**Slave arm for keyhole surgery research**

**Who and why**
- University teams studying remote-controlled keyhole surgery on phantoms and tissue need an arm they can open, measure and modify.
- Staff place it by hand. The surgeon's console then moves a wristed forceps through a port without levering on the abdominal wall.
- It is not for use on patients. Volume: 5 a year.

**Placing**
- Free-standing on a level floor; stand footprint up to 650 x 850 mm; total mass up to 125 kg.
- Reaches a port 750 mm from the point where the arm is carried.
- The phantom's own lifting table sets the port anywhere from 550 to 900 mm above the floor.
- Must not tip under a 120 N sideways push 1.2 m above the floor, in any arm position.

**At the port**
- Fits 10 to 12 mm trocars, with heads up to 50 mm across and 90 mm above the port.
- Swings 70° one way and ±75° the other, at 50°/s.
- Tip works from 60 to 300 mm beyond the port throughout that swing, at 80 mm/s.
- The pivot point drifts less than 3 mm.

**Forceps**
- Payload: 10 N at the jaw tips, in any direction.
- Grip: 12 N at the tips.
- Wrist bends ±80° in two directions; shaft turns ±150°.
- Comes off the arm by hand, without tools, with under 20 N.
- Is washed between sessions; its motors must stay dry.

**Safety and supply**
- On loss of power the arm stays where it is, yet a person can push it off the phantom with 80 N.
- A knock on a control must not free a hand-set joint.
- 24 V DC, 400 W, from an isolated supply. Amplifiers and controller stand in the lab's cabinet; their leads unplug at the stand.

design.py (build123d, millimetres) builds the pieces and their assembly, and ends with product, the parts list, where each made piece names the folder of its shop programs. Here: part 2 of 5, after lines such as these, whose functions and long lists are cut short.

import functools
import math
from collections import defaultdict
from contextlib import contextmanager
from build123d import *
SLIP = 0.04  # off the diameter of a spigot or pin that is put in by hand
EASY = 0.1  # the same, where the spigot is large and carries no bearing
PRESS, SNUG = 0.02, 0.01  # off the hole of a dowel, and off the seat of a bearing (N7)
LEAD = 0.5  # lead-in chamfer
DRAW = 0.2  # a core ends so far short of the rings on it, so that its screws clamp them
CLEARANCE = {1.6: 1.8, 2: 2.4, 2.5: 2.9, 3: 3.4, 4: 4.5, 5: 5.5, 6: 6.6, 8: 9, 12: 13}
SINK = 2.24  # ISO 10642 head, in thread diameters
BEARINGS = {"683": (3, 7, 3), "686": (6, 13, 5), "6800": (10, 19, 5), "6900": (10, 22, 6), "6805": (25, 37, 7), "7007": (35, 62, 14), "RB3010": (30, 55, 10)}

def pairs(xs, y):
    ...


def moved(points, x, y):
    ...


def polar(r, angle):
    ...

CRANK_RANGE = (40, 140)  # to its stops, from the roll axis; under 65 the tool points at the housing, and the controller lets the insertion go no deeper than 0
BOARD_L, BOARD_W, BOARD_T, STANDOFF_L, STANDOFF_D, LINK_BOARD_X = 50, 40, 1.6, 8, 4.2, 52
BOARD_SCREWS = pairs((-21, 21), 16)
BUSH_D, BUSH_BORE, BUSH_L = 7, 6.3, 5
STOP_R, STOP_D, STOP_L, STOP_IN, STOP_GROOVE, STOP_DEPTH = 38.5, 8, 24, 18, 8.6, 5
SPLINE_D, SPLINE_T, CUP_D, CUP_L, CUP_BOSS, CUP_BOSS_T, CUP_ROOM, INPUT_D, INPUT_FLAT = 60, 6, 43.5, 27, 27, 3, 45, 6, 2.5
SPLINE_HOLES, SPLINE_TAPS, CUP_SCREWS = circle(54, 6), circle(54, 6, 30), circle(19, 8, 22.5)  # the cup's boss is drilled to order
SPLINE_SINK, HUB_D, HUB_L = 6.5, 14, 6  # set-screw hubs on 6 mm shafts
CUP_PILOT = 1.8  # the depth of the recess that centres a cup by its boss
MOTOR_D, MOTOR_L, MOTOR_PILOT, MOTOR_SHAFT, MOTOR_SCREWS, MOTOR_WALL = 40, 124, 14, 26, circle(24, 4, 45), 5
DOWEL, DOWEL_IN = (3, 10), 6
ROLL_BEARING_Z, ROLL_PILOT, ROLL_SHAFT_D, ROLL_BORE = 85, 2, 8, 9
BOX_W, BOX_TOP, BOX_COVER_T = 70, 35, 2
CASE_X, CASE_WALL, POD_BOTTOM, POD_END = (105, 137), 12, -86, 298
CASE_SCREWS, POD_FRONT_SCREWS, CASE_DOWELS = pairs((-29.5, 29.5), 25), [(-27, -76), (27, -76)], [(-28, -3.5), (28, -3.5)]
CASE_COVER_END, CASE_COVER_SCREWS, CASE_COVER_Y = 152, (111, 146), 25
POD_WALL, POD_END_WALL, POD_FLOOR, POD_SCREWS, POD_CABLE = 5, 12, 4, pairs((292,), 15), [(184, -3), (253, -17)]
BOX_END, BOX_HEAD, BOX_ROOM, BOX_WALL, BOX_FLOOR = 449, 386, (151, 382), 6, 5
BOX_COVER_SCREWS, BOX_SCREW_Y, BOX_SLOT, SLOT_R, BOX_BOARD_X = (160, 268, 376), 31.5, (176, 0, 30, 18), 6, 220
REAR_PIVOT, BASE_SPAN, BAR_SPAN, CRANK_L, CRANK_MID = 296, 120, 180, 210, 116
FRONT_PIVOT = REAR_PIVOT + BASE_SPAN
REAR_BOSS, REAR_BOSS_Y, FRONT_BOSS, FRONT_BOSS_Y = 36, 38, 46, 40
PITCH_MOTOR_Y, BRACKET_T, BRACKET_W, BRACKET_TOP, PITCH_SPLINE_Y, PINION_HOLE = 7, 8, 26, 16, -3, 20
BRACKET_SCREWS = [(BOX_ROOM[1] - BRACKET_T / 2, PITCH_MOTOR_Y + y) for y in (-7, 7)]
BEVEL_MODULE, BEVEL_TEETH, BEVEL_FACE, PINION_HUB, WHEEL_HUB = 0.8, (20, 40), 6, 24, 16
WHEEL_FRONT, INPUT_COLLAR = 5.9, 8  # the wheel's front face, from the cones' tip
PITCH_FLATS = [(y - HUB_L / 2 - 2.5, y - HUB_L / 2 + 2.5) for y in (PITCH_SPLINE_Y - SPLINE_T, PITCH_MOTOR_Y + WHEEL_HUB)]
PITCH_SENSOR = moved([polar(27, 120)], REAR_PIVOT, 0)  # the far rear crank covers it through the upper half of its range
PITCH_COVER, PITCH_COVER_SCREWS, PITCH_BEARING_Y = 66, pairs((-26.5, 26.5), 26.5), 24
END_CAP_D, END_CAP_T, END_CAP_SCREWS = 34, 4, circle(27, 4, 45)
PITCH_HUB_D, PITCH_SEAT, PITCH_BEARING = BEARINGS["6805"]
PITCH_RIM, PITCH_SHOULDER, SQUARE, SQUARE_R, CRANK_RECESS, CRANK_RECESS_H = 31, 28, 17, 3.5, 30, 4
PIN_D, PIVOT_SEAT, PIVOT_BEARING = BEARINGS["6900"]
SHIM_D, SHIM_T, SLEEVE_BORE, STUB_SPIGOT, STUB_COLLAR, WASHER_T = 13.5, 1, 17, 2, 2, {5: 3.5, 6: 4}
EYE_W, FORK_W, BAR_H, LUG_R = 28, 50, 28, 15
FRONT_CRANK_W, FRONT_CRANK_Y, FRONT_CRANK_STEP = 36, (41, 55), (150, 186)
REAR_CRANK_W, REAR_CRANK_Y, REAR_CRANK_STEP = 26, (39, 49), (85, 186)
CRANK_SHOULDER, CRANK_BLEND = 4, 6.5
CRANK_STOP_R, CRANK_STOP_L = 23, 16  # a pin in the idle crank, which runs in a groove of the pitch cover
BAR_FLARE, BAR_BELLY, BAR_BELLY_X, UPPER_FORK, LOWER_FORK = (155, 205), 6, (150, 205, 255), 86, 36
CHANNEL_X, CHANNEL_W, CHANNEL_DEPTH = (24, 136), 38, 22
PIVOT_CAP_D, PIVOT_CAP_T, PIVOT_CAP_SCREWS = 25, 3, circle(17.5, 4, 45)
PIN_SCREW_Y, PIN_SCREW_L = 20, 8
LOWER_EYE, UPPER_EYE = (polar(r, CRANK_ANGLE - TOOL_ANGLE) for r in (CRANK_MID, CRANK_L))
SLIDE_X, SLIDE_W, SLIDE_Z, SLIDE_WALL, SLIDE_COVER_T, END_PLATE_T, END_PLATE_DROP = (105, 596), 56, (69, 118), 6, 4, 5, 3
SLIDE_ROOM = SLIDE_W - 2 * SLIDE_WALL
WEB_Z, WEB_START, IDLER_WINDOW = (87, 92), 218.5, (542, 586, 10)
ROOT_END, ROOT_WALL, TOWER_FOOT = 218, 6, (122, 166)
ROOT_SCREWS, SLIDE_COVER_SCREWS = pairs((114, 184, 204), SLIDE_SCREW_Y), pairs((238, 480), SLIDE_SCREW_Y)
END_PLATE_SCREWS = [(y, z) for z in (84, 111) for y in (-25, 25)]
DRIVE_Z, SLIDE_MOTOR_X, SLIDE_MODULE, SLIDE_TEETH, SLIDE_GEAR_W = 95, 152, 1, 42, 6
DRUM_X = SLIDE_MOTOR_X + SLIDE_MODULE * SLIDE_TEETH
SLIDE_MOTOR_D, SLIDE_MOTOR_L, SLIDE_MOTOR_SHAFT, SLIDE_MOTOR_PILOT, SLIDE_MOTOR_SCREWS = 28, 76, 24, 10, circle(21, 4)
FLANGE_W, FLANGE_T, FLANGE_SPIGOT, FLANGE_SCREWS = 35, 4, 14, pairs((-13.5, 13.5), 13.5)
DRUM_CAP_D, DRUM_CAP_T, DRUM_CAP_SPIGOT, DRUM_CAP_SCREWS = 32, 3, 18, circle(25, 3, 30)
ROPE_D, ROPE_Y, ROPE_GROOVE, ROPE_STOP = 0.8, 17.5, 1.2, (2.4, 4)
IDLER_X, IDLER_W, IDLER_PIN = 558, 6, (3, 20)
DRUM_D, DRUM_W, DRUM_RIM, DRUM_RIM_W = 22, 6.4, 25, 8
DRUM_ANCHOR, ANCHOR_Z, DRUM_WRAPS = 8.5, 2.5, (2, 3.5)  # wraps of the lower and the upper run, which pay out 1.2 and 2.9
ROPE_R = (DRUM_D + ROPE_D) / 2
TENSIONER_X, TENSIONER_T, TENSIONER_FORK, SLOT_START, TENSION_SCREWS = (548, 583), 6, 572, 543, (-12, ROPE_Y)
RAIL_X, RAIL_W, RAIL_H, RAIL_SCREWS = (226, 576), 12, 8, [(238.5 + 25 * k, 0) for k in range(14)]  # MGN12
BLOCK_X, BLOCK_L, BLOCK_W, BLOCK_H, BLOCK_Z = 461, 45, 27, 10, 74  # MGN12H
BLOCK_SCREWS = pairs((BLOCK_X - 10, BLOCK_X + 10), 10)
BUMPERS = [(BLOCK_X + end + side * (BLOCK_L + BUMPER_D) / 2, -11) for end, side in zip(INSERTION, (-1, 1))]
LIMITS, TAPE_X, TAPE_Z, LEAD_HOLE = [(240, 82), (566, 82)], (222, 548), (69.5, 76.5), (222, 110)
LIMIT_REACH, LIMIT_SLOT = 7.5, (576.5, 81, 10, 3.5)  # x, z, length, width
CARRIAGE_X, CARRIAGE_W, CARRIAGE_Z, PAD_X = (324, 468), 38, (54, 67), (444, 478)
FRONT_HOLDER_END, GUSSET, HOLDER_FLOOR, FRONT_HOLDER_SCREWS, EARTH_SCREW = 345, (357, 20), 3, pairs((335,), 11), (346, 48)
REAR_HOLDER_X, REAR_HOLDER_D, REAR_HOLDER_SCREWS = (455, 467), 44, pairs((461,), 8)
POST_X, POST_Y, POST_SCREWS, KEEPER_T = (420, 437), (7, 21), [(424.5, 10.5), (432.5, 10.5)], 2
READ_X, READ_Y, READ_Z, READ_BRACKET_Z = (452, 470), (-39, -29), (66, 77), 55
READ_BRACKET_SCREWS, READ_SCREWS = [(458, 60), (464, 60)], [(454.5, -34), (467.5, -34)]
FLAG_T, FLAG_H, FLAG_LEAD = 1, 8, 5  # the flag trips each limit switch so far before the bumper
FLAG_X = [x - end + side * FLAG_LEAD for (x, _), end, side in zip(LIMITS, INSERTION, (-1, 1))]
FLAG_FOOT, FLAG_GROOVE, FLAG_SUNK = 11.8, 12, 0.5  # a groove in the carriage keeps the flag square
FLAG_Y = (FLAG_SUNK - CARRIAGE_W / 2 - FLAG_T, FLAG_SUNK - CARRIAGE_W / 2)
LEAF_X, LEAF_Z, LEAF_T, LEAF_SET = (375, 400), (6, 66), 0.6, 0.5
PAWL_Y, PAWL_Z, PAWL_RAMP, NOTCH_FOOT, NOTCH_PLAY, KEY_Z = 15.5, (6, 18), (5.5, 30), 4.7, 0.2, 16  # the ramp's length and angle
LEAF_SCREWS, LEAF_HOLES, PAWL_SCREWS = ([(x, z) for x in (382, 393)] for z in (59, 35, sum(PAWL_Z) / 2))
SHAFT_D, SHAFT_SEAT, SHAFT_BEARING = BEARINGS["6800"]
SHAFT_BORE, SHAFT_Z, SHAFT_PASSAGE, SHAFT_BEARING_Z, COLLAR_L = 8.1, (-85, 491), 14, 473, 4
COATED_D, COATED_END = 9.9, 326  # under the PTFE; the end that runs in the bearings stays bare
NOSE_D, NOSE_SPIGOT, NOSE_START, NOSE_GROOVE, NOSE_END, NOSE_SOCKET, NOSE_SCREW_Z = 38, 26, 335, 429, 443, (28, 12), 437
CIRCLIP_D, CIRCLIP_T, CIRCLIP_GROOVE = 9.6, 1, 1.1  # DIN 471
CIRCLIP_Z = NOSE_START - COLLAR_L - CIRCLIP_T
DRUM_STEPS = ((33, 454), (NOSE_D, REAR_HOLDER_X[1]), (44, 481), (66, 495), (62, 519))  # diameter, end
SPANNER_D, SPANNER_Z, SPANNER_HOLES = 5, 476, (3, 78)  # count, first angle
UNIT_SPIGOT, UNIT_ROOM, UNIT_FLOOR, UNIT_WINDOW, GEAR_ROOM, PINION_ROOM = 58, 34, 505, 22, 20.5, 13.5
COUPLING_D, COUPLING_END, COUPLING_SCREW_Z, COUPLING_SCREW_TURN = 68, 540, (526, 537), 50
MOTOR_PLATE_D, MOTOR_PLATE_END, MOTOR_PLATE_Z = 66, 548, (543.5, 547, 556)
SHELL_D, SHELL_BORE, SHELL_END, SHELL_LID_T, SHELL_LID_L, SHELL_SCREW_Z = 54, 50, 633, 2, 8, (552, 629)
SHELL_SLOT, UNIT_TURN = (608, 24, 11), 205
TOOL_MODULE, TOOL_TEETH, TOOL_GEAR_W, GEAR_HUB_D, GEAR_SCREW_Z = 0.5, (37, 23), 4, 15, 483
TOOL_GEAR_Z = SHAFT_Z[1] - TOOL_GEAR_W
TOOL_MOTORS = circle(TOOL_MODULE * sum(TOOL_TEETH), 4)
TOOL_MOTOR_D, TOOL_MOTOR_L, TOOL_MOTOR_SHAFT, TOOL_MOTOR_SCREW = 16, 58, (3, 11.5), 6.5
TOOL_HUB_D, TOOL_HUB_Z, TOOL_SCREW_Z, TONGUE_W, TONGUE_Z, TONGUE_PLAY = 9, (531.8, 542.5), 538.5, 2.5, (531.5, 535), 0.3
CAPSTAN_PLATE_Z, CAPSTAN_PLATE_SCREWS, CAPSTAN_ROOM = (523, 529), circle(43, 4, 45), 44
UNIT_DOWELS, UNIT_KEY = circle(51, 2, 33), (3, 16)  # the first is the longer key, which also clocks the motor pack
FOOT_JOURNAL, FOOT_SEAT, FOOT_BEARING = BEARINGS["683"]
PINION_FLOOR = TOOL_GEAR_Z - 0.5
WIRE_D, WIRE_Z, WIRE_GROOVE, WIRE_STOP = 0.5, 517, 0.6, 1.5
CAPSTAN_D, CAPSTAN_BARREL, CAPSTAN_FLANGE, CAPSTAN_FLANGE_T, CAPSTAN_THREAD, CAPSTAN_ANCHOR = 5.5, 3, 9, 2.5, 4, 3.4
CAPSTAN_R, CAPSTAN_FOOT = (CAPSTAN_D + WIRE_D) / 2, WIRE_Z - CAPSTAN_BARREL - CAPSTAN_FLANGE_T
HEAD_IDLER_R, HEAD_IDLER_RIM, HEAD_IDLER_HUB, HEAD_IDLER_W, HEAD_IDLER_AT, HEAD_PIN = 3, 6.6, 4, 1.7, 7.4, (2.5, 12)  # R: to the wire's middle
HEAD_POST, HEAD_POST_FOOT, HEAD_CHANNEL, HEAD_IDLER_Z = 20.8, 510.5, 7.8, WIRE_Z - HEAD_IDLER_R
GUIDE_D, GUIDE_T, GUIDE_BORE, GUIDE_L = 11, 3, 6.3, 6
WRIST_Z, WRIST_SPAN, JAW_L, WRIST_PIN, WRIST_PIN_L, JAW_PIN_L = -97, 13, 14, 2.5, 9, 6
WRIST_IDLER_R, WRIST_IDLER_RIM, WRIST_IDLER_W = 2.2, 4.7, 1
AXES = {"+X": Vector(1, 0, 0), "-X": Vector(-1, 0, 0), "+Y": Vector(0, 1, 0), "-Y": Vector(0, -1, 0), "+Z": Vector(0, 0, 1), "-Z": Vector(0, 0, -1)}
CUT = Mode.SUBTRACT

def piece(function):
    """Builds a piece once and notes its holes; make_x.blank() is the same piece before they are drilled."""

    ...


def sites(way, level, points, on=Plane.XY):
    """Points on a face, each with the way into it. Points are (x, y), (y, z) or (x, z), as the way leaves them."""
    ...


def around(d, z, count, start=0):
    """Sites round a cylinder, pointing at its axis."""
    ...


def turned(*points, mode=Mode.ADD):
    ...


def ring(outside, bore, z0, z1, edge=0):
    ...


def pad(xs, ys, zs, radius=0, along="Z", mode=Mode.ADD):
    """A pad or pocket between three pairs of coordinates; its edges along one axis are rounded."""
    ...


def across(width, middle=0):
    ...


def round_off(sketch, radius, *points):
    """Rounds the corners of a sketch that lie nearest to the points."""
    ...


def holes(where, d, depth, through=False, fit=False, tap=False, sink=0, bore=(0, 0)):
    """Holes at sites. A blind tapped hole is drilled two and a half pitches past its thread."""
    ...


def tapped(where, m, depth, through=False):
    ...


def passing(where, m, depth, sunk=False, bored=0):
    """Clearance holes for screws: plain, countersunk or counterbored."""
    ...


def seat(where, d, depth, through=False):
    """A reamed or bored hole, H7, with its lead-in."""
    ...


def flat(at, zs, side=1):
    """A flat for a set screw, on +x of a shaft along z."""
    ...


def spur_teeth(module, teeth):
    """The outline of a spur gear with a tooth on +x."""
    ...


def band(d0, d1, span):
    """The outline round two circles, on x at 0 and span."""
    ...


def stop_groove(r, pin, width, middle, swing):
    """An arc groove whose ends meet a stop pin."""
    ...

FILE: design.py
@piece
def make_housing():
    top, half, front = BOX_TOP - BOX_COVER_T, BOX_W / 2, [(FRONT_PIVOT, 0)]
    _, outer, width = BEARINGS["686"]
    spline, bearing = PITCH_SPLINE_Y - SPLINE_T, 1 + PITCH_BEARING - FRONT_BOSS_Y
    with BuildPart() as part:
        pad((CASE_X[1], BOX_END), across(BOX_W), (-BOX_TOP, top))
        pad((BOX_HEAD, BOX_END), across(BOX_W), (top, BOX_TOP))
        with BuildSketch(Plane.XZ), Locations((REAR_PIVOT, 0)):
            Circle(REAR_BOSS / 2)
        extrude(amount=REAR_BOSS_Y, both=True)
        with BuildSketch(Plane.XZ), Locations(*front):
            Circle(FRONT_BOSS / 2)
        extrude(amount=FRONT_BOSS_Y)
        pad(BOX_ROOM, across(BOX_W - 2 * BOX_WALL), (BOX_FLOOR - BOX_TOP, top), 8.5, mode=CUT)
        # Reducer and output bearing go in from the far side
        seat(sites("-Y", half, front), SPLINE_D, half - spline)
        holes(sites("-Y", spline, front), CUP_ROOM, spline - bearing)
        seat(sites("-Y", bearing, front), PITCH_SEAT - SNUG, PITCH_BEARING)
        holes(sites("+Y", -FRONT_BOSS_Y, front), PITCH_SEAT - 5, 1, True)
        passing(sites("+Y", -half, moved(SPLINE_TAPS, FRONT_PIVOT, 0)), 3, half + spline, bored=SPLINE_SINK)
        tapped(sites("-Y", half, moved(PITCH_COVER_SCREWS, FRONT_PIVOT, 0)), 4, 8.5)
        for way, side in (("+Y", -1), ("-Y", 1)):
            seat(sites(way, side * REAR_BOSS_Y, [(REAR_PIVOT, 0)]), PIN_D, STUB_SPIGOT)
            tapped(sites(way, side * (REAR_BOSS_Y - STUB_SPIGOT), [(REAR_PIVOT, 0)]), 5, REAR_BOSS_Y - STUB_SPIGOT - half + BOX_WALL, True)
        tapped(sites("-Y", half, PITCH_SENSOR), 5, BOX_WALL, True)
        holes(sites("-X", BOX_END, [(PITCH_MOTOR_Y, 0)]), PINION_HOLE, BOX_END - BOX_ROOM[1], True)
        tapped(sites("-X", BOX_END, moved(END_CAP_SCREWS, PITCH_MOTOR_Y, 0)), 2.5, 6, True)
        seat(sites("+X", CASE_X[1], [(0, 0)]), outer - SNUG, width)
        holes(sites("+X", CASE_X[1] + width, [(0, 0)]), ROLL_BORE + 1, 1)
        tapped(sites("+X", CASE_X[1], CASE_SCREWS), 4, 9)
        seat(sites("+X", CASE_X[1], CASE_DOWELS), DOWEL[0] - PRESS, DOWEL_IN + 1.5)
        passing(sites("+Z", -BOX_TOP, POD_SCREWS), 4, BOX_FLOOR)
        passing(sites("+Z", -BOX_TOP, BRACKET_SCREWS), 4, BOX_FLOOR, sunk=True)
        holes(sites("+Z", -BOX_TOP, POD_CABLE), 14, BOX_FLOOR, True)
        tapped(sites("-Z", top, pairs(BOX_COVER_SCREWS, BOX_SCREW_Y) + pairs(CASE_COVER_SCREWS[1:], CASE_COVER_Y)), 2.5, 5.5)
    return part.part


@piece
def make_housing_cover():
    x, y, length, width = BOX_SLOT
    with BuildPart() as part:
        pad((CASE_COVER_END, BOX_HEAD - 0.3), across(BOX_W), (BOX_TOP - BOX_COVER_T, BOX_TOP), 0.5)
        pad(across(length, x), across(width, y), (0, BOX_TOP), SLOT_R, mode=CUT)
        passing(sites("-Z", BOX_TOP, pairs(BOX_COVER_SCREWS, BOX_SCREW_Y)), 2.5, BOX_COVER_T, sunk=True)
        holes(sites("-Z", BOX_TOP, moved(BOARD_SCREWS, BOX_BOARD_X, 0)), STANDOFF_D, BOX_COVER_T, True)
    return part.part


# ================================================================ Pitch drive and linkage


@piece
def make_motor_bracket():
    floor = BOX_FLOOR - BOX_TOP
    with BuildPart() as part:
        pad((BOX_ROOM[1] - BRACKET_T, BOX_ROOM[1]), across(BRACKET_W, PITCH_MOTOR_Y), (floor, BRACKET_TOP))
        seat(sites("-X", BOX_ROOM[1], [(PITCH_MOTOR_Y, 0)]), MOTOR_PILOT + SLIP, BRACKET_T, True)
        passing(sites("-X", BOX_ROOM[1], moved(MOTOR_SCREWS, PITCH_MOTOR_Y, 0)), 3, BRACKET_T, bored=BRACKET_T - MOTOR_WALL)
        tapped(sites("+Z", floor, BRACKET_SCREWS), 4, 8.5)
    return part.part


@piece
def make_pitch_cover():
    """Closes the reducer's bore, and carries its input bearing and the far crank leg's stub. z runs outward along the front pivot."""
    half, spigot = BOX_W / 2, BOX_W / 2 - 4
    _, outer, width = BEARINGS["686"]
    with BuildPart() as part:
        pad(across(PITCH_COVER), across(PITCH_COVER), (half, FRONT_BOSS_Y), 6)
        turned((0, PITCH_BEARING_Y), (outer + 7, PITCH_BEARING_Y), (outer + 7, spigot), (SPLINE_D - SLIP, spigot, LEAD), (SPLINE_D - SLIP, half), (0, half))
        seat(sites("+Z", PITCH_BEARING_Y, [(0, 0)]), outer - SNUG, width)
        holes(sites("+Z", PITCH_BEARING_Y + width, [(0, 0)]), ROLL_BORE + 1, 1)
        seat(sites("-Z", FRONT_BOSS_Y, [(0, 0)]), PIN_D, STUB_SPIGOT)
        tapped(sites("-Z", FRONT_BOSS_Y - STUB_SPIGOT, [(0, 0)]), 5, FRONT_BOSS_Y - STUB_SPIGOT - PITCH_BEARING_Y - width - 1, True)
        passing(sites("-Z", FRONT_BOSS_Y, PITCH_COVER_SCREWS), 4, FRONT_BOSS_Y - half, sunk=True)
        low, high = CRANK_RANGE
        extrude(Pos(0, 0, FRONT_BOSS_Y) * stop_groove(CRANK_STOP_R, STOP_D, STOP_GROOVE, -(low + high) / 2, (high - low) / 2), STOP_DEPTH, dir=AXES["-Z"], mode=CUT)
    return part.part


@piece
def make_end_cap():
    with BuildPart() as part:
        turned((0, -2), (PINION_HOLE - 0.2, -2, LEAD), (PINION_HOLE - 0.2, 0), (END_CAP_D, 0), (END_CAP_D, END_CAP_T, LEAD), (0, END_CAP_T))
        passing(sites("-Z", END_CAP_T, END_CAP_SCREWS), 2.5, END_CAP_T)
    return part.part


@piece
def make_pitch_shaft():
    """It runs in the pitch hub and in the cover. Wave generator, sleeve, bevel wheel and shim are stacked on its collar."""
    width, d = BEARINGS["686"][2], INPUT_D - SLIP / 2
    hub, collar, end = PITCH_SPLINE_Y - CUP_L, PITCH_SPLINE_Y - SPLINE_T - HUB_L, PITCH_BEARING_Y + width
    with BuildPart() as part:
        turned((0, hub - width), (d, hub - width, LEAD), (d, hub), (INPUT_COLLAR, hub), (INPUT_COLLAR, collar), (d, collar), (d, end, LEAD), (0, end))
        for zs in PITCH_FLATS:
            flat(INPUT_FLAT, zs)
    return part.part


@piece
def make_input_sleeve():
    return bush(INPUT_COLLAR, INPUT_D + 0.1, PITCH_MOTOR_Y + WHEEL_FRONT - PITCH_SPLINE_Y)


@piece
def make_input_shim():
    """Faced to suit at assembly, to leave the pitch shaft 0.02 of end play."""
    return bush(INPUT_COLLAR, INPUT_D + 0.1, PITCH_BEARING_Y - PITCH_MOTOR_Y - WHEEL_HUB)


@piece
def make_pitch_hub():
    """It centres the cup and carries the pitch shaft's inner bearing."""
    _, outer, width = BEARINGS["686"]
    start, bearing, crank, end = CUP_L - PITCH_SPLINE_Y, FRONT_BOSS_Y - 1 - PITCH_BEARING, FRONT_CRANK_Y[0] - DRAW, FRONT_CRANK_Y[1] - CRANK_RECESS_H - DRAW
    with BuildPart() as part:
        turned((0, start + width + 0.5), (ROLL_BORE + 1, start + width + 0.5), (ROLL_BORE + 1, start + width), (outer - SNUG, start + width), (outer - SNUG, start, 0.3),
               (CUP_BOSS, start), (CUP_BOSS, start - CUP_PILOT, 0.3), (PITCH_RIM, start - CUP_PILOT, LEAD), (PITCH_RIM, bearing - 1), (PITCH_SHOULDER, bearing - 1),
               (PITCH_SHOULDER, bearing), (PITCH_HUB_D, bearing), (PITCH_HUB_D, crank, LEAD), (0, crank))
        pad(across(SQUARE - SLIP), across(SQUARE - SLIP), (crank, end), SQUARE_R)
        tapped(sites("+Z", start, CUP_SCREWS), 4, 6.5)
        tapped(sites("-Z", end, [(0, 0)]), 6, 10.5)
    return part.part


@piece
def make_hub_spacer():
    with BuildPart() as part:
        ring(PITCH_SHOULDER, PITCH_HUB_D + 0.2, FRONT_BOSS_Y - 1, FRONT_CRANK_Y[0])
    return part.part


def sunk_washer(d, m):
    with BuildPart() as part:
        top = WASHER_T[m]
        turned((CLEARANCE[m], 0), (d, 0), (d, top, 0.4), (SINK * m, top), (CLEARANCE[m], top - (SINK * m - CLEARANCE[m]) / 2))
    return part.part


@piece
def make_hub_washer():
    return sunk_washer(CRANK_RECESS - 8, 6)


@piece
def make_stub_washer():
    return sunk_washer(SHIM_D, 5)


@piece
def make_stub():
    start, end = DRAW - STUB_SPIGOT, STUB_COLLAR + PIVOT_BEARING - DRAW
    with BuildPart() as part:
        turned((CLEARANCE[5], start), (PIN_D - SLIP, start, 0.3), (PIN_D - SLIP, 0), (SHIM_D, 0), (SHIM_D, STUB_COLLAR), (PIN_D, STUB_COLLAR), (PIN_D, end, 0.3), (CLEARANCE[5], end))
    return part.part


def capped_eye(way, level, centre, depth):
    """Reamed hole for a pivot pin, and the threads of its cap."""
    seat(sites(way, level, [centre]), PIN_D, depth, True)
    tapped(sites(way, level, moved(PIVOT_CAP_SCREWS, *centre)), 2.5, 6)


def crank_leg(width, ys, step):
    """One leg of a crank, along x from its base pivot: it steps in along y to meet the upper bar."""
    inner, outer = EYE_W / 2 + SHIM_T, FORK_W / 2
    corners = [(-width, ys[0]), (step[0] - 2, ys[0]), (step[1] - 2, inner), (CRANK_L + width, inner), (CRANK_L + width, outer), (step[1] + CRANK_SHOULDER, outer), (step[0], ys[1]), (-width, ys[1])]
    with BuildSketch() as side:
        Polygon(*corners, align=None)
        round_off(side, CRANK_BLEND, corners[1], corners[5])
    with BuildSketch() as outline:
        add(band(width, width, step[1]))
        with Locations((step[1], 0)):
            add(band(width, min(width, BAR_H), CRANK_L - step[1]))
    extrude(side.sketch, width, both=True)
    extrude(Plane.XZ * outline.sketch, 2 * ys[1], both=True, mode=Mode.INTERSECT)
    capped_eye("-Y", outer, (CRANK_L, 0), outer - inner)
    end = min(width, BAR_H) / 2
    tapped(sites("-X", CRANK_L + end, [(PIN_SCREW_Y, 0)]), 3, end - PIN_D / 2 + 0.3, True)


def front_leg():
    crank_leg(FRONT_CRANK_W, FRONT_CRANK_Y, FRONT_CRANK_STEP)
    capped_eye("-Y", FRONT_CRANK_Y[1], (CRANK_MID, 0), FRONT_CRANK_Y[1] - FRONT_CRANK_Y[0])
    holes(sites("-Y", FRONT_CRANK_Y[1], [(0, 0)]), CRANK_RECESS, CRANK_RECESS_H)


def stub_bearing_seat(level, inner):
    seat(sites("-Y", level, [(0, 0)]), PIVOT_SEAT - SNUG, level - inner - 1)
    holes(sites("-Y", inner + 1, [(0, 0)]), SLEEVE_BORE, 1, True)


@piece
def make_drive_crank():
    with BuildPart() as part:
        front_leg()
        pad(across(SQUARE), FRONT_CRANK_Y, across(SQUARE), SQUARE_R, "Y", CUT)
    return part.part


@piece
def make_idle_crank():
    with BuildPart() as part:
        front_leg()
        stub_bearing_seat(FRONT_CRANK_Y[1] - CRANK_RECESS_H, FRONT_CRANK_Y[0])
        seat(sites("+Y", FRONT_CRANK_Y[0], [(CRANK_STOP_R, 0)]), STOP_D - PRESS, CRANK_STOP_L - STOP_DEPTH + 1)
    return part.part


@piece
def make_rear_crank():
    with BuildPart() as part:
        crank_leg(REAR_CRANK_W, REAR_CRANK_Y, REAR_CRANK_STEP)
        stub_bearing_seat(*REAR_CRANK_Y[::-1])
    return part.part


def bearing_eye(centre, width, radius, way="-Z"):
    """One bore for two bearings and their sleeve, which a set screw holds."""
    x, z = centre
    seat(sites("-Y", width / 2, [centre]), PIVOT_SEAT - SNUG, width, True)
    tapped(sites(way, z - radius * AXES[way].Z, [(x, 0)]), 3, radius - PIVOT_SEAT / 2 + 0.2, True)


def fork(end, depth, radius):
    pad((end - depth, end + 2 * BAR_H), across(EYE_W + 2 * SHIM_T), across(2 * BAR_H), radius, mode=CUT)
    for way, side in (("+Y", -1), ("-Y", 1)):
        capped_eye(way, side * FORK_W / 2, (end, 0), FORK_W)  # in line through both cheeks
    tapped(sites("-Z", BAR_H / 2, pairs((end,), PIN_SCREW_Y)), 3, (BAR_H - PIN_D) / 2 + 0.3, True)


@piece
def make_upper_bar():
    length, half = BASE_SPAN + BAR_SPAN, BAR_H / 2
    with BuildPart() as part:
        with BuildSketch(Plane.XZ) as side:
            with Locations((length / 2, 0)):
                SlotCenterToCenter(length, BAR_H)
            belly = [(BAR_BELLY_X[0], -half), (BAR_BELLY_X[1], -half - BAR_BELLY), (BAR_BELLY_X[2], -half - BAR_BELLY), (length - half, -half)]
            Polygon(*belly, align=None)
            round_off(side, 40, *belly)
        extrude(amount=FORK_W / 2, both=True)
        with BuildSketch() as plan:
            edge = [(-BAR_H, EYE_W / 2), (BAR_FLARE[0], EYE_W / 2), (BAR_FLARE[1], FORK_W / 2), (length + BAR_H, FORK_W / 2)]
            Polygon(*[(x, -y) for x, y in edge], *edge[::-1], align=None)
            round_off(plan, 40, *pairs(BAR_FLARE[:1], EYE_W / 2))
        extrude(amount=BAR_H, both=True, mode=Mode.INTERSECT)
        fork(length, UPPER_FORK, EYE_W / 2)
        for x in (0, BASE_SPAN):
            bearing_eye((x, 0), EYE_W, half)
    return part.part


@piece
def make_lower_bar():
    with BuildPart() as part:
        with BuildSketch(Plane.XZ), Locations((BAR_SPAN / 2, 0)):
            SlotCenterToCenter(BAR_SPAN, BAR_H)
        extrude(amount=FORK_W / 2, both=True)
        pad(CHANNEL_X, across(CHANNEL_W), (BAR_H / 2 - CHANNEL_DEPTH, BAR_H), 6.5, mode=CUT)
        fork(BAR_SPAN, LOWER_FORK, 6.5)
        bearing_eye((0, 0), FORK_W, BAR_H / 2)
    return part.part


def pivot_pin(length):
    with BuildPart() as part:
        turned((0, -length / 2), (PIN_D - SLIP / 2, -length / 2, LEAD), (PIN_D - SLIP / 2, length / 2, LEAD), (0, length / 2))
        tapped(sites("+Z", -length / 2, [(0, 0)]) + sites("-Z", length / 2, [(0, 0)]), 4, 8.5)
    return part.part


@piece
def make_pivot_pin():
    return pivot_pin(FORK_W)


@piece
def make_long_pin():
    return pivot_pin(2 * FRONT_CRANK_Y[1])


def bush(outside, bore, length, edge=0):
    with BuildPart() as part:
        ring(outside, bore, 0, length, edge)
    return part.part


@piece
def make_pivot_sleeve():
    return bush(PIVOT_SEAT - SLIP, SLEEVE_BORE, EYE_W - 2 * PIVOT_BEARING, LEAD)


@piece
def make_long_sleeve():
    return bush(PIVOT_SEAT - SLIP, SLEEVE_BORE, FORK_W - 2 * PIVOT_BEARING, LEAD)


@piece
def make_pivot_shim():
    return bush(SHIM_D, PIN_D + 0.2, SHIM_T)


@piece
def make_pivot_spacer():
    return bush(SHIM_D, PIN_D + 0.2, EYE_W - 2 * PIVOT_BEARING)


@piece
def make_long_spacer():
    return bush(SHIM_D, PIN_D + 0.2, FORK_W - 2 * PIVOT_BEARING)


@piece
def make_pivot_cap():
    with BuildPart() as part:
        turned((0, 0), (PIVOT_CAP_D, 0), (PIVOT_CAP_D, PIVOT_CAP_T, 0.4), (0, PIVOT_CAP_T))
        passing(sites("-Z", PIVOT_CAP_T, [(0, 0)]), 4, PIVOT_CAP_T, sunk=True)
        passing(sites("-Z", PIVOT_CAP_T, PIVOT_CAP_SCREWS), 2.5, PIVOT_CAP_T, sunk=True)
    return part.part


# ================================================================ Slide


@piece
def make_slide_root():
    (gx, gz), (fx, fz), start, top = LOWER_EYE, UPPER_EYE, SLIDE_X[0], SLIDE_Z[1] + SLIDE_COVER_T
    with BuildPart() as part:
        with BuildSketch(Plane.XZ) as corner:
            inside = (start + ROOT_WALL, SLIDE_Z[1])
            Polygon((start, SLIDE_Z[0]), (inside[0], SLIDE_Z[0]), inside, (ROOT_END, SLIDE_Z[1]), (ROOT_END, top), (start, top), align=None)
            round_off(corner, 8.5, inside)
        extrude(amount=SLIDE_ROOM / 2 - 0.1, both=True)
        pad((start, ROOT_END), across(SLIDE_W), (SLIDE_Z[1], top))
        with BuildSketch(Plane.XZ) as lugs:
            with Locations(LOWER_EYE, UPPER_EYE):
                Circle(LUG_R)
            Polygon((gx, gz - LUG_R), (start + 1, SLIDE_Z[0]), (start + 1, gz + LUG_R), (gx, gz + LUG_R), align=None)
            left, right = polar(LUG_R, 165), polar(LUG_R, 10)
            Polygon((TOWER_FOOT[0], top - 1), (TOWER_FOOT[1], top - 1), (fx + right[0], fz + right[1]), (fx + left[0], fz + left[1]), align=None)
        extrude(amount=EYE_W / 2, both=True)
        roots = [e for e in part.edges().filter_by(Axis.Y) if abs(e.length - EYE_W) < 0.01]
        fillet([e for e in roots if abs(e.center().Z - top) < 0.01 or abs(e.center().X - start) < 0.01 and e.center().Z > gz], 4.5)
        bearing_eye(LOWER_EYE, EYE_W, LUG_R)
        bearing_eye(UPPER_EYE, EYE_W, LUG_R)
        passing(sites("-Z", top, ROOT_SCREWS), 2.5, SLIDE_COVER_T, sunk=True)
    return part.part


@piece
def make_slide_body():
    half, drum = SLIDE_W / 2, [(DRUM_X, DRIVE_Z)]
    with BuildPart() as part:
        pad(SLIDE_X, across(SLIDE_W), SLIDE_Z)
        for zs in ((SLIDE_Z[0], WEB_Z[0]), (WEB_Z[1], SLIDE_Z[1])):
            pad(SLIDE_X, across(SLIDE_ROOM), zs, mode=CUT)
        pad((0, WEB_START), across(SLIDE_ROOM), SLIDE_Z, 4.5, mode=CUT)
        pad(IDLER_WINDOW[:2], (IDLER_WINDOW[2], SLIDE_ROOM / 2), SLIDE_Z, 4.5, mode=CUT)
        with BuildSketch(Plane.XZ), Locations((SLIDE_X[1], WEB_Z[1] + TENSIONER_T / 2 + 0.1)):
            SlotOverall(2 * (SLIDE_X[1] - SLOT_START), TENSIONER_T + 0.2)
        extrude(amount=half, both=True, mode=CUT)
        with BuildSketch(Plane.XZ.offset(half)), Locations(LIMIT_SLOT[:2]):
            SlotOverall(*LIMIT_SLOT[2:])
        extrude(amount=-SLIDE_WALL, mode=CUT)
        for way, side in (("+Y", -1), ("-Y", 1)):
            seat(sites(way, side * half, drum), DRUM_CAP_SPIGOT, SLIDE_W, True)  # in line through both walls
            tapped(sites(way, side * half, [(DRUM_X + x, DRIVE_Z - side * y) for x, y in DRUM_CAP_SCREWS]), 2.5, SLIDE_WALL, True)
        seat(sites("+Y", -half, [(SLIDE_MOTOR_X, DRIVE_Z)]), FLANGE_SPIGOT, SLIDE_WALL, True)
        tapped(sites("+Y", -half, moved(FLANGE_SCREWS, SLIDE_MOTOR_X, DRIVE_Z)), 3, SLIDE_WALL, True)
        tapped(sites("+Y", -half, LIMITS), 5, SLIDE_WALL, True)
        holes(sites("+Y", -half, [LEAD_HOLE]), BUSH_D, SLIDE_WALL, True)
        tapped(sites("+Z", WEB_Z[0], RAIL_SCREWS + BUMPERS), 3, WEB_Z[1] - WEB_Z[0], True)
        tapped(sites("-Z", SLIDE_Z[1], ROOT_SCREWS + SLIDE_COVER_SCREWS), 2.5, 7)
        tapped(sites("-X", SLIDE_X[1], END_PLATE_SCREWS), 2.5, 6)
    return part.part


@piece
def make_slide_cover():
    top = SLIDE_Z[1] + SLIDE_COVER_T
    with BuildPart() as part:
        pad((ROOT_END + 0.3, SLIDE_X[1] + END_PLATE_T), across(SLIDE_W), (SLIDE_Z[1], top), 0.5)
        passing(sites("-Z", top, SLIDE_COVER_SCREWS), 2.5, SLIDE_COVER_T, sunk=True)
    return part.part


@piece
def make_end_plate():
    end = SLIDE_X[1] + END_PLATE_T
    with BuildPart() as part:
        pad((SLIDE_X[1], end), across(SLIDE_W), (SLIDE_Z[0] - END_PLATE_DROP, SLIDE_Z[1] - 0.2), 1, "X")
        passing(sites("-X", end, END_PLATE_SCREWS), 2.5, END_PLATE_T)
        passing(sites("-X", end, [(y, DRIVE_Z) for y in TENSION_SCREWS]), 3, END_PLATE_T)
    return part.part


@piece
def make_tensioner():
    with BuildPart() as part:
        pad(TENSIONER_X, across(SLIDE_W), across(TENSIONER_T, DRIVE_Z))
        pad((SLOT_START, TENSIONER_FORK), across(IDLER_W + 1, ROPE_Y), SLIDE_Z, 2.2, mode=CUT)
        seat(sites("-Y", SLIDE_W / 2, [(IDLER_X, DRIVE_Z)]), IDLER_PIN[0] - PRESS, IDLER_PIN[1] + 1.5)
        tapped(sites("-X", TENSIONER_X[1], [(y, DRIVE_Z) for y in TENSION_SCREWS[:1]]), 3, 13)
        tapped(sites("-X", TENSIONER_X[1], [(ROPE_Y, DRIVE_Z)]), 3, TENSIONER_X[1] - TENSIONER_FORK, True)  # in line with the rope
    return part.part


@piece
def make_motor_flange():
    """z runs outward from the slide's wall."""
    with BuildPart() as part:
        pad(across(FLANGE_W), across(FLANGE_W), (0, FLANGE_T), 4)
        turned((0, -3), (FLANGE_SPIGOT - SLIP, -3, LEAD), (FLANGE_SPIGOT - SLIP, 0), (0, 0))
        seat(sites("+Z", -3, [(0, 0)]), SLIDE_MOTOR_PILOT + SLIP, FLANGE_T + 3, True)
        passing(sites("+Z", 0, SLIDE_MOTOR_SCREWS), 2.5, FLANGE_T, sunk=True)
        passing(sites("+Z", 0, FLANGE_SCREWS), 3, FLANGE_T)
    return part.part


@piece
def make_slide_gear():
    end = 1 + SLIDE_GEAR_W + HUB_L
    with BuildPart() as part:
        extrude(Pos(0, 0, 1) * spur_teeth(SLIDE_MODULE, SLIDE_TEETH), SLIDE_GEAR_W, dir=(0, 0, 1))
        turned((0, 0), (8, 0), (8, 1), (HUB_D, 1), (HUB_D, end, LEAD), (0, end))
        seat(sites("-Z", end, [(0, 0)]), INPUT_D, end, True)
        tapped(around(HUB_D, end - HUB_L / 2, 1), 3, (HUB_D - INPUT_D) / 2 + 0.5, True)
    return part.part


@piece
def make_rope_drum():
    inner, outer, end = DRUM_W / 2, DRUM_RIM_W / 2, DRUM_RIM_W / 2 + HUB_L
    with BuildPart() as part:
        turned((0, -outer - 0.5), (8, -outer - 0.5), (8, -outer), (DRUM_RIM, -outer), (DRUM_RIM, -inner), (DRUM_D, -inner), (DRUM_D, inner), (DRUM_RIM, inner), (DRUM_RIM, outer),
               (HUB_D, outer), (HUB_D, end, LEAD), (0, end))
        seat(sites("-Z", end, [(0, 0)]), INPUT_D, end + outer + 0.5, True)
        tapped(around(HUB_D, end - HUB_L / 2, 1), 3, (HUB_D - INPUT_D) / 2 + 0.5, True)
        # Each end of the rope goes in beside a rim; its crimped stop lies in the lengthwise hole
        holes(sites("+Z", -outer, [(-DRUM_ANCHOR, 0)]), ROPE_STOP[0] + 0.1, DRUM_RIM_W, True)
        for z in (-ANCHOR_Z, ANCHOR_Z):
            holes(around(DRUM_D, z, 1, 180), ROPE_GROOVE, DRUM_D / 2 - DRUM_ANCHOR, True)
    return part.part


@piece
def make_drum_shaft():
    half = SLIDE_ROOM / 2 + BEARINGS["686"][2]
    with BuildPart() as part:
        turned((0, -half), (INPUT_D - SLIP / 2, -half, LEAD), (INPUT_D - SLIP / 2, half, LEAD), (0, half))
        flat(INPUT_FLAT, (-16, 14))
    return part.part


@piece
def make_drum_cap():
    """z runs outward from the slide's wall."""
    _, outer, width = BEARINGS["686"]
    with BuildPart() as part:
        turned((0, 0), (10, 0), (10, width - SLIDE_WALL), (outer - SNUG, width - SLIDE_WALL), (outer - SNUG, -SLIDE_WALL, 0.3), (DRUM_CAP_SPIGOT - SLIP, -SLIDE_WALL, LEAD), (DRUM_CAP_SPIGOT - SLIP, 0),
               (DRUM_CAP_D, 0), (DRUM_CAP_D, DRUM_CAP_T, 0.4), (0, DRUM_CAP_T))
        passing(sites("-Z", DRUM_CAP_T, DRUM_CAP_SCREWS), 2.5, DRUM_CAP_T, sunk=True)
    return part.part


# ================================================================ Carriage

POST_TOP = DRIVE_Z - ROPE_R + ROPE_GROOVE / 2  # at the rope's lower run


@piece
def make_carriage():
    low, top = CARRIAGE_Z
    with BuildPart() as part:
        pad(CARRIAGE_X, across(CARRIAGE_W), CARRIAGE_Z)
        pad(PAD_X, across(BLOCK_W), (low, BLOCK_Z))
        fillet([e for e in part.edges().filter_by(Axis.Z) if abs(e.center().X - CARRIAGE_X[1]) + abs(abs(e.center().Y) - BLOCK_W / 2) < 0.01], 4.2)
        passing(sites("+Z", low, BLOCK_SCREWS), 3, BLOCK_Z - low, bored=7)
        passing(sites("-Z", BLOCK_Z, REAR_HOLDER_SCREWS), 4, BLOCK_Z - low, bored=11.5)
        passing(sites("-Z", top, FRONT_HOLDER_SCREWS), 4, top - low, bored=4.5)
        tapped(sites("-Z", top, POST_SCREWS), 2.5, 7)
        pad(across(FLAG_GROOVE, sum(READ_X) / 2), FLAG_Y, CARRIAGE_Z, mode=CUT)
        tapped(sites("+Y", FLAG_Y[1], READ_BRACKET_SCREWS), 2.5, 5)
        for way, side in (("+Y", -1), ("-Y", 1)):
            tapped(sites(way, side * CARRIAGE_W / 2, LEAF_SCREWS), 2.5, 6.5)
    return part.part


@piece
def make_front_holder():
    start, top = CARRIAGE_X[0], CARRIAGE_Z[0]
    with BuildPart() as part:
        with BuildSketch(Plane.YZ.offset(start)):
            Circle(CARRIAGE_W / 2)
            Rectangle(CARRIAGE_W, top, align=(Align.CENTER, Align.MIN))
        extrude(amount=GUSSET[0] - start)
        with BuildSketch(Plane.XZ) as side:
            Polygon((start, -top), (FRONT_HOLDER_END, -top), (FRONT_HOLDER_END, GUSSET[1]), (GUSSET[0], top), (start, top), align=None)
            round_off(side, 10, (FRONT_HOLDER_END, GUSSET[1]))
        extrude(amount=CARRIAGE_W, both=True, mode=Mode.INTERSECT)
        seat(sites("-X", FRONT_HOLDER_END, [(0, 0)]), NOSE_SPIGOT, FRONT_HOLDER_END - start - HOLDER_FLOOR)
        holes(sites("-X", start + HOLDER_FLOOR, [(0, 0)]), SHAFT_D + 2, HOLDER_FLOOR, True)
        seat(sites("-X", FRONT_HOLDER_END, [(0, KEY_Z)]), DOWEL[0] - PRESS, DOWEL_IN + 1.5)  # the key that keeps the instrument from turning
        tapped(sites("-Z", top, FRONT_HOLDER_SCREWS), 4, 9)
        tapped(sites("+Y", -CARRIAGE_W / 2, [EARTH_SCREW]), 4, 7.5)
    return part.part


@piece
def make_rear_holder():
    top = CARRIAGE_Z[0]
    with BuildPart() as part:
        with BuildSketch(Plane.YZ.offset(REAR_HOLDER_X[0])) as outline:
            Circle(REAR_HOLDER_D / 2)
            Rectangle(CARRIAGE_W, top, align=(Align.CENTER, Align.MIN))
            round_off(outline, 8, *[(side * CARRIAGE_W / 2, 10) for side in (-1, 1)])
        extrude(amount=REAR_HOLDER_X[1] - REAR_HOLDER_X[0])
        seat(sites("-X", REAR_HOLDER_X[1], [(0, 0)]), NOSE_D + 2 * SLIP, REAR_HOLDER_X[1] - REAR_HOLDER_X[0], True)
        tapped(sites("-Z", top, REAR_HOLDER_SCREWS), 4, 9)
    return part.part

@piece
def make_rope_post():
    with BuildPart() as part:
        pad(POST_X, POST_Y, (CARRIAGE_Z[1], POST_TOP), 1)
        pad(POST_X, across(ROPE_GROOVE, ROPE_Y), (POST_TOP - ROPE_GROOVE, POST_TOP), mode=CUT)  # a stop is crimped on the rope at each end of this groove
        passing(sites("-Z", POST_TOP, POST_SCREWS), 2.5, POST_TOP - CARRIAGE_Z[1])
    return part.part


@piece
def make_rope_keeper():
    with BuildPart() as part:
        pad(POST_X, POST_Y, (POST_TOP, POST_TOP + KEEPER_T), 1)
        passing(sites("-Z", POST_TOP + KEEPER_T, POST_SCREWS), 2.5, KEEPER_T, sunk=True)
    return part.part


@piece
def make_head_bracket():
    with BuildPart() as part:
        pad(READ_X, (READ_Y[0], FLAG_Y[0]), (READ_BRACKET_Z, READ_Z[0]), 1)
        passing(sites("+Y", READ_Y[0], READ_BRACKET_SCREWS), 2.5, FLAG_Y[0] - READ_Y[0], bored=4)
        tapped(sites("-Z", READ_Z[0], READ_SCREWS), 2, 6)
    return part.part


@piece
def make_limit_flag():
    """The steel target of both limit switches, clamped under the head bracket."""
    foot, (low, top) = across(FLAG_FOOT, sum(READ_X) / 2), across(FLAG_H, LIMITS[0][1])
    half = lambda k: [(foot[k], READ_BRACKET_Z), (foot[k], low), (FLAG_X[k], low), (FLAG_X[k], top)]
    with BuildPart() as part:
        with BuildSketch(Plane.XZ.offset(-FLAG_Y[1])) as outline:
            Polygon(*half(1), *half(0)[::-1], align=None)
            fillet(outline.vertices(), 1)
        extrude(amount=FLAG_T)
        passing(sites("+Y", FLAG_Y[0], READ_BRACKET_SCREWS), 2.5, FLAG_T)
    return part.part


@piece
def make_latch_leaf():
    """On the far side of the carriage; the near one is the same, turned about the middle."""
    outer = CARRIAGE_W / 2 + LEAF_T
    with BuildPart() as part:
        pad(LEAF_X, (CARRIAGE_W / 2, outer), LEAF_Z, 3, "Y")
        passing(sites("-Y", outer, LEAF_SCREWS + LEAF_HOLES), 2.5, LEAF_T)
        passing(sites("-Y", outer, PAWL_SCREWS), 3, LEAF_T)
    return part.part


def latch_block(ramps):
    """The instrument's nose lifts it by the ramp at its rear end, which rises past the nose even when the leaf is free."""
    (front, rear), (ramp, angle), back = LEAF_X, PAWL_RAMP, CARRIAGE_W / 2
    crest = PAWL_Y + ramp * math.tan(math.radians(angle))
    catch = [(front, crest), (front + ramp, PAWL_Y)] if ramps == 2 else [(front, PAWL_Y)]
    with BuildPart() as part:
        with BuildSketch(Plane.XY.offset(PAWL_Z[0])):
            Polygon(*catch, (rear - ramp, PAWL_Y), (rear, crest), (rear, back), (front, back), align=None)
        extrude(amount=PAWL_Z[1] - PAWL_Z[0])
        tapped(sites("-Y", back, PAWL_SCREWS), 3, back - PAWL_Y, True)
    return part.part


@piece
def make_pawl():
    """On the near leaf: its square end catches in the nose's notch."""
    return latch_block(1)


@piece
def make_detent():
    """On the far leaf: it steadies the nose, and rides out of its notch by itself when the instrument is pulled."""
    return latch_block(2)


# ================================================================ Instrument. z is the tool axis, x points away from the slide


@piece
def make_nose():
    socket, deep = NOSE_SOCKET
    _, outer, width = BEARINGS["6900"]
    bearing = NOSE_START + width
    with BuildPart() as part:
        turned((outer - SNUG, NOSE_START, 0.3), (NOSE_SPIGOT - SLIP, NOSE_START, 1), (NOSE_SPIGOT - SLIP, FRONT_HOLDER_END), (NOSE_D, FRONT_HOLDER_END, 1),
               (NOSE_D, NOSE_GROOVE - 1), (NOSE_D - 2, NOSE_GROOVE - 1), (NOSE_D - 2, NOSE_GROOVE + 1), (NOSE_D, NOSE_GROOVE + 1), (NOSE_D, NOSE_END, 1),
               (socket, NOSE_END, LEAD), (socket, NOSE_END - deep - 1), (SHAFT_PASSAGE, NOSE_END - deep - 1), (SHAFT_PASSAGE, bearing + 0.5), (outer - 4, bearing + 0.5), (outer - 4, bearing), (outer - SNUG, bearing))
        for side in (-1, 1):
            pad((-NOSE_D, -NOTCH_FOOT), (side * PAWL_Y, side * NOSE_D), (LEAF_X[0] - NOTCH_PLAY, LEAF_X[1] + NOTCH_PLAY), 1.1, "Y", CUT)
        holes(sites("+Z", FRONT_HOLDER_END, [(-KEY_Z, 0)]), DOWEL[0] + 0.1, DOWEL[1] - DOWEL_IN + 1)
        tapped(around(NOSE_D, NOSE_SCREW_Z, 4, 0), 4, (NOSE_D - socket) / 2 + 0.2, True)
    return part.part


@piece
def make_capstan_housing():
    """Four pillars carry the capstan plate; between them a spanner reaches each capstan's nut."""
    start, top, spigot, bearing = NOSE_END - NOSE_SOCKET[1], CAPSTAN_PLATE_Z[0], UNIT_SPIGOT - SLIP, SHAFT_BEARING_Z + SHAFT_BEARING
    (d1, z1), (d2, z2), (d3, z3), (d4, z4), _ = DRUM_STEPS
    with BuildPart() as part:
        turned((SHAFT_PASSAGE, start), (NOSE_SOCKET[0] - SLIP, start, LEAD), (NOSE_SOCKET[0] - SLIP, NOSE_END), (d1, NOSE_END), (d1, z1), (d2, z1, 1), (d2, z2), (d3, z2, 1), (d3, z3),
               (d4, z3, 2), (d4, z4, 1), (spigot, z4), (spigot, top, LEAD), (UNIT_ROOM, top), (UNIT_ROOM, UNIT_FLOOR), (GEAR_ROOM, UNIT_FLOOR), (GEAR_ROOM, bearing),
               (SHAFT_SEAT - SNUG, bearing, 0.3), (SHAFT_SEAT - SNUG, SHAFT_BEARING_Z), (SHAFT_PASSAGE, SHAFT_BEARING_Z))
        for sizes in ((UNIT_WINDOW, d4), (d4, UNIT_WINDOW)):
            pad(*map(across, sizes), (UNIT_FLOOR, top), mode=CUT)
        holes(sites("-Z", UNIT_FLOOR, TOOL_MOTORS[:1]), PINION_ROOM, UNIT_FLOOR - PINION_FLOOR)
        seat(sites("-Z", PINION_FLOOR, TOOL_MOTORS[:1]) + sites("-Z", UNIT_FLOOR, TOOL_MOTORS[1:]), FOOT_SEAT - SNUG, FOOT_BEARING + 0.5)
        tapped(sites("-Z", top, CAPSTAN_PLATE_SCREWS), 3, 7.5)
        seat(sites("-Z", top, UNIT_DOWELS), DOWEL[0] + SLIP / 2, DOWEL[1] - DOWEL_IN + 1.5)
        holes(around(d3, SPANNER_Z, *SPANNER_HOLES), SPANNER_D, 5)
    return part.part


@piece
def make_capstan_cover():
    """The coupling ring keeps it on; both slide off for the wires to be strung or tightened."""
    (_, start), (d, end) = DRUM_STEPS[-2:]
    with BuildPart() as part:
        turned((UNIT_SPIGOT, start, LEAD), (d, start), (d, end, 1), (UNIT_SPIGOT, end))
    return part.part


@piece
def make_coupling_ring():
    start = DRUM_STEPS[-1][1]
    with BuildPart() as part:
        turned((UNIT_SPIGOT, start, LEAD), (COUPLING_D, start, 1.2), (COUPLING_D, COUPLING_END, 1.2), (UNIT_SPIGOT, COUPLING_END, LEAD))
        for z, turn in zip(COUPLING_SCREW_Z, (COUPLING_SCREW_TURN + 60, COUPLING_SCREW_TURN)):
            tapped(around(COUPLING_D, z, 3, turn), 3, (COUPLING_D - UNIT_SPIGOT) / 2 + 0.1, True)
    return part.part


def tool_motor_screws():
    return [(x + side * TOOL_MOTOR_SCREW * -y / math.hypot(x, y), y + side * TOOL_MOTOR_SCREW * x / math.hypot(x, y)) for x, y in TOOL_MOTORS for side in (-1, 1)]


@piece
def make_motor_plate():
    front, face, end = MOTOR_PLATE_Z
    start, spigot = CAPSTAN_PLATE_Z[1], UNIT_SPIGOT - SLIP
    with BuildPart() as part:
        turned((0, front), (CAPSTAN_ROOM, front), (CAPSTAN_ROOM, start), (spigot, start, LEAD), (spigot, COUPLING_END), (MOTOR_PLATE_D, COUPLING_END, 1.2), (MOTOR_PLATE_D, MOTOR_PLATE_END, 3),
               (SHELL_BORE - EASY, MOTOR_PLATE_END), (SHELL_BORE - EASY, end, LEAD), (0, end))
        holes(sites("-Z", end, TOOL_MOTORS), TOOL_MOTOR_D + 0.4, end - face)
        seat(sites("-Z", face, TOOL_MOTORS), 7, face - front, True)
        passing(sites("-Z", face, tool_motor_screws()), 1.6, face - front)
        tapped(around(SHELL_BORE - EASY, SHELL_SCREW_Z[0], 4, 45), 2.5, 5)
        holes(sites("+Z", start, UNIT_DOWELS[:1]), UNIT_KEY[0] + 0.05, UNIT_KEY[1] - DOWEL[1] + 1)
        holes(around(spigot, TOOL_SCREW_Z, 4), 2.5, (spigot - CAPSTAN_ROOM) / 2 + 0.1, True)  # for the key of each dog's set screw
    return part.part


@piece
def make_capstan_plate():
    """Carries the upper bearings of capstans and pinion; three pairs of idlers hang between its four posts."""
    low, top = CAPSTAN_PLATE_Z
    _, outer, width = BEARINGS["686"]
    with BuildPart() as part:
        turned((0, low), (UNIT_SPIGOT - SLIP, low), (UNIT_SPIGOT - SLIP, top, LEAD), (0, top))
        pad(across(HEAD_POST), across(HEAD_POST), (HEAD_POST_FOOT, low))
        for sizes in ((HEAD_CHANNEL, HEAD_POST), (HEAD_POST, HEAD_CHANNEL)):
            pad(*map(across, sizes), (HEAD_POST_FOOT, low), mode=CUT)
        seat(sites("-Z", top, TOOL_MOTORS), outer - SNUG, width)
        holes(sites("-Z", top - width, TOOL_MOTORS), ROLL_BORE + 1, top - width - low, True)
        passing(sites("-Z", top, CAPSTAN_PLATE_SCREWS), 3, top - low, sunk=True)
        seat(sites("-Z", top, UNIT_DOWELS), DOWEL[0] - PRESS, top - low, True)
        for k in (1, 2, 3):
            seat(sites("-Y", HEAD_POST / 2, [(HEAD_IDLER_AT, HEAD_IDLER_Z)], Plane.XY.rotated((0, 0, 90 * k))), HEAD_PIN[0] - PRESS, HEAD_POST, True)
    return part.part


@piece
def make_motor_shell():
    z, length, width = SHELL_SLOT
    with BuildPart() as part:
        ring(SHELL_D, SHELL_BORE, MOTOR_PLATE_END, SHELL_END)
        with BuildSketch(Plane.YZ), Locations((0, z)):
            SlotOverall(length, width, rotation=90)
        extrude(amount=SHELL_D, mode=CUT)
        for level in SHELL_SCREW_Z:
            passing(around(SHELL_D, level, 4, 45), 2.5, (SHELL_D - SHELL_BORE) / 2 + 0.1, sunk=True)
    return part.part


@piece
def make_shell_lid():
    start, top = SHELL_END - SHELL_LID_L, SHELL_END + SHELL_LID_T
    with BuildPart() as part:
        turned((0, SHELL_END), (SHELL_BORE - 16, SHELL_END), (SHELL_BORE - 16, start), (SHELL_BORE - EASY, start, LEAD), (SHELL_BORE - EASY, SHELL_END), (SHELL_D, SHELL_END), (SHELL_D, top, 1), (0, top))
        tapped(around(SHELL_BORE - EASY, SHELL_SCREW_Z[1], 4, 45), 2.5, 8.1, True)
    return part.part


@piece
def make_shaft():
    """The wires pull it against the nose's bearing, by the circlip and the collar."""
    (start, end), d, groove = SHAFT_Z, SHAFT_D - SLIP / 2, CIRCLIP_Z + CIRCLIP_GROOVE
    with BuildPart() as part:
        turned((SHAFT_BORE, start), (COATED_D, start), (COATED_D, COATED_END), (d, COATED_END), (d, CIRCLIP_Z), (CIRCLIP_D, CIRCLIP_Z), (CIRCLIP_D, groove), (d, groove), (d, end), (SHAFT_BORE, end))
    return part.part


@piece
def make_shaft_collar():
    return bush(SHIM_D, SHAFT_D, COLLAR_L)


@piece
def make_roll_gear():
    start = SHAFT_BEARING_Z + SHAFT_BEARING
    with BuildPart() as part:
        extrude(Pos(0, 0, TOOL_GEAR_Z) * spur_teeth(TOOL_MODULE, TOOL_TEETH[0]), TOOL_GEAR_W, dir=(0, 0, 1))
        turned((0, start), (SHAFT_D + 2.8, start), (SHAFT_D + 2.8, start + 1), (GEAR_HUB_D, start + 1), (GEAR_HUB_D, TOOL_GEAR_Z), (0, TOOL_GEAR_Z))
        seat(sites("-Z", SHAFT_Z[1], [(0, 0)]), SHAFT_D, SHAFT_Z[1] - start, True)
        tapped(around(GEAR_HUB_D, GEAR_SCREW_Z, 1), 2.5, (GEAR_HUB_D - SHAFT_D) / 2 + 0.3, True)
    return part.part


def drive_spindle(floor, *body):
    """A journal under floor, the body, and a journal in the capstan plate that ends in a tongue for the drive dog."""
    foot, d, shoulder = FOOT_JOURNAL - SLIP / 2, INPUT_D - SLIP / 2, CAPSTAN_PLATE_Z[1] - BEARINGS["686"][2]
    turned((0, floor - FOOT_BEARING), (foot, floor - FOOT_BEARING, 0.3), (foot, floor), *body, (INPUT_COLLAR, shoulder), (d, shoulder), (d, TONGUE_Z[1], LEAD), (0, TONGUE_Z[1]))
    for side in (-1, 1):
        flat(TONGUE_W / 2, TONGUE_Z, side)


@piece
def make_roll_pinion():
    with BuildPart() as part:
        drive_spindle(PINION_FLOOR, (FOOT_JOURNAL + 1, PINION_FLOOR), (FOOT_JOURNAL + 1, TOOL_GEAR_Z), (INPUT_COLLAR, TOOL_GEAR_Z))
        extrude(Pos(0, 0, TOOL_GEAR_Z) * spur_teeth(TOOL_MODULE, TOOL_TEETH[1]), TOOL_GEAR_W, dir=(0, 0, 1))
    return part.part


def wire_anchor(side):
    """One end of a wire goes into the flange above or below the barrel; its crimped stop lies in the cross hole."""
    face = WIRE_Z + side * CAPSTAN_BARREL
    holes(around(CAPSTAN_FLANGE, face + side * CAPSTAN_FLANGE_T / 2, 1), WIRE_STOP, CAPSTAN_FLANGE, True)
    holes(sites("+Z" if side > 0 else "-Z", face, [(CAPSTAN_ANCHOR, 0)]), WIRE_GROOVE, CAPSTAN_FLANGE_T / 2, True)


@piece
def make_capstan():
    """The upper half of a split capstan, with its spindle."""
    flange = WIRE_Z + CAPSTAN_BARREL
    with BuildPart() as part:
        drive_spindle(UNIT_FLOOR, (CAPSTAN_THREAD, UNIT_FLOOR, 0.2), (CAPSTAN_THREAD, WIRE_Z), (CAPSTAN_D, WIRE_Z), (CAPSTAN_D, flange),
                      (CAPSTAN_FLANGE, flange), (CAPSTAN_FLANGE, flange + CAPSTAN_FLANGE_T), (INPUT_COLLAR, flange + CAPSTAN_FLANGE_T))
        wire_anchor(1)
    return part.part


@piece
def make_capstan_drum():
    """The lower half: a pin in its cross hole winds it against the upper half until the loop has 50 N, and the nut clamps it there."""
    bore, flange = CAPSTAN_THREAD + 0.05, WIRE_Z - CAPSTAN_BARREL
    with BuildPart() as part:
        turned((bore, CAPSTAN_FOOT), (CAPSTAN_FLANGE, CAPSTAN_FOOT), (CAPSTAN_FLANGE, flange), (CAPSTAN_D, flange), (CAPSTAN_D, WIRE_Z), (bore, WIRE_Z))
        wire_anchor(-1)
    return part.part


@piece
def make_drive_dog():
    """On a motor's shaft; its slot takes a tongue, so that the motor pack lifts off the forceps."""
    start, end = TOOL_HUB_Z
    with BuildPart() as part:
        turned((0, start), (TOOL_HUB_D, start, 0.3), (TOOL_HUB_D, end, 0.3), (0, end))
        pad(across(TONGUE_W + SLIP), across(2 * TOOL_HUB_D), (start, TONGUE_Z[1] + TONGUE_PLAY), mode=CUT)
        seat(sites("-Z", end, [(0, 0)]), TOOL_MOTOR_SHAFT[0], end - start, True)
        tapped(around(TOOL_HUB_D, TOOL_SCREW_Z, 1), 3, TOOL_HUB_D / 2, True)
    return part.part


def wire_idler(r, rim, width, groove, *hub):
    """A grooved wheel about z = 0 that runs on a 2.5 pin; hub: the corners of a hub below it."""
    root, low = 2 * r - WIRE_D, hub[0][1] if hub else -width / 2
    with BuildPart() as part:
        turned((0, low), *hub, (rim, -width / 2), (rim, -groove / 2), (root, -groove / 2), (root, groove / 2), (rim, groove / 2), (rim, width / 2), (0, width / 2))
        seat(sites("+Z", low, [(0, 0)]), WRIST_PIN + SLIP, width / 2 - low, True)
    return part.part


@piece
def make_head_idler():
    """Two lie hub to hub, each in line with one side of a capstan."""
    return wire_idler(HEAD_IDLER_R, HEAD_IDLER_RIM, HEAD_IDLER_W, WIRE_GROOVE, (HEAD_IDLER_HUB, SLIP / 2 - CAPSTAN_R), (HEAD_IDLER_HUB, -HEAD_IDLER_W / 2))


@piece
def make_wrist_idler():
    return wire_idler(WRIST_IDLER_R, WRIST_IDLER_RIM, WRIST_IDLER_W, WIRE_D)


@piece
def make_wire_guide():
    """Keeps the wires off the tube's edge; they bend 8 degrees on it."""
    with BuildPart() as part:
        turned((GUIDE_BORE, -GUIDE_L), (SHAFT_BORE - 0.1, -GUIDE_L, 0.3), (SHAFT_BORE - 0.1, 0), (GUIDE_D, 0), (GUIDE_D, GUIDE_T), (GUIDE_BORE, GUIDE_T, -1.5))
    return part.part
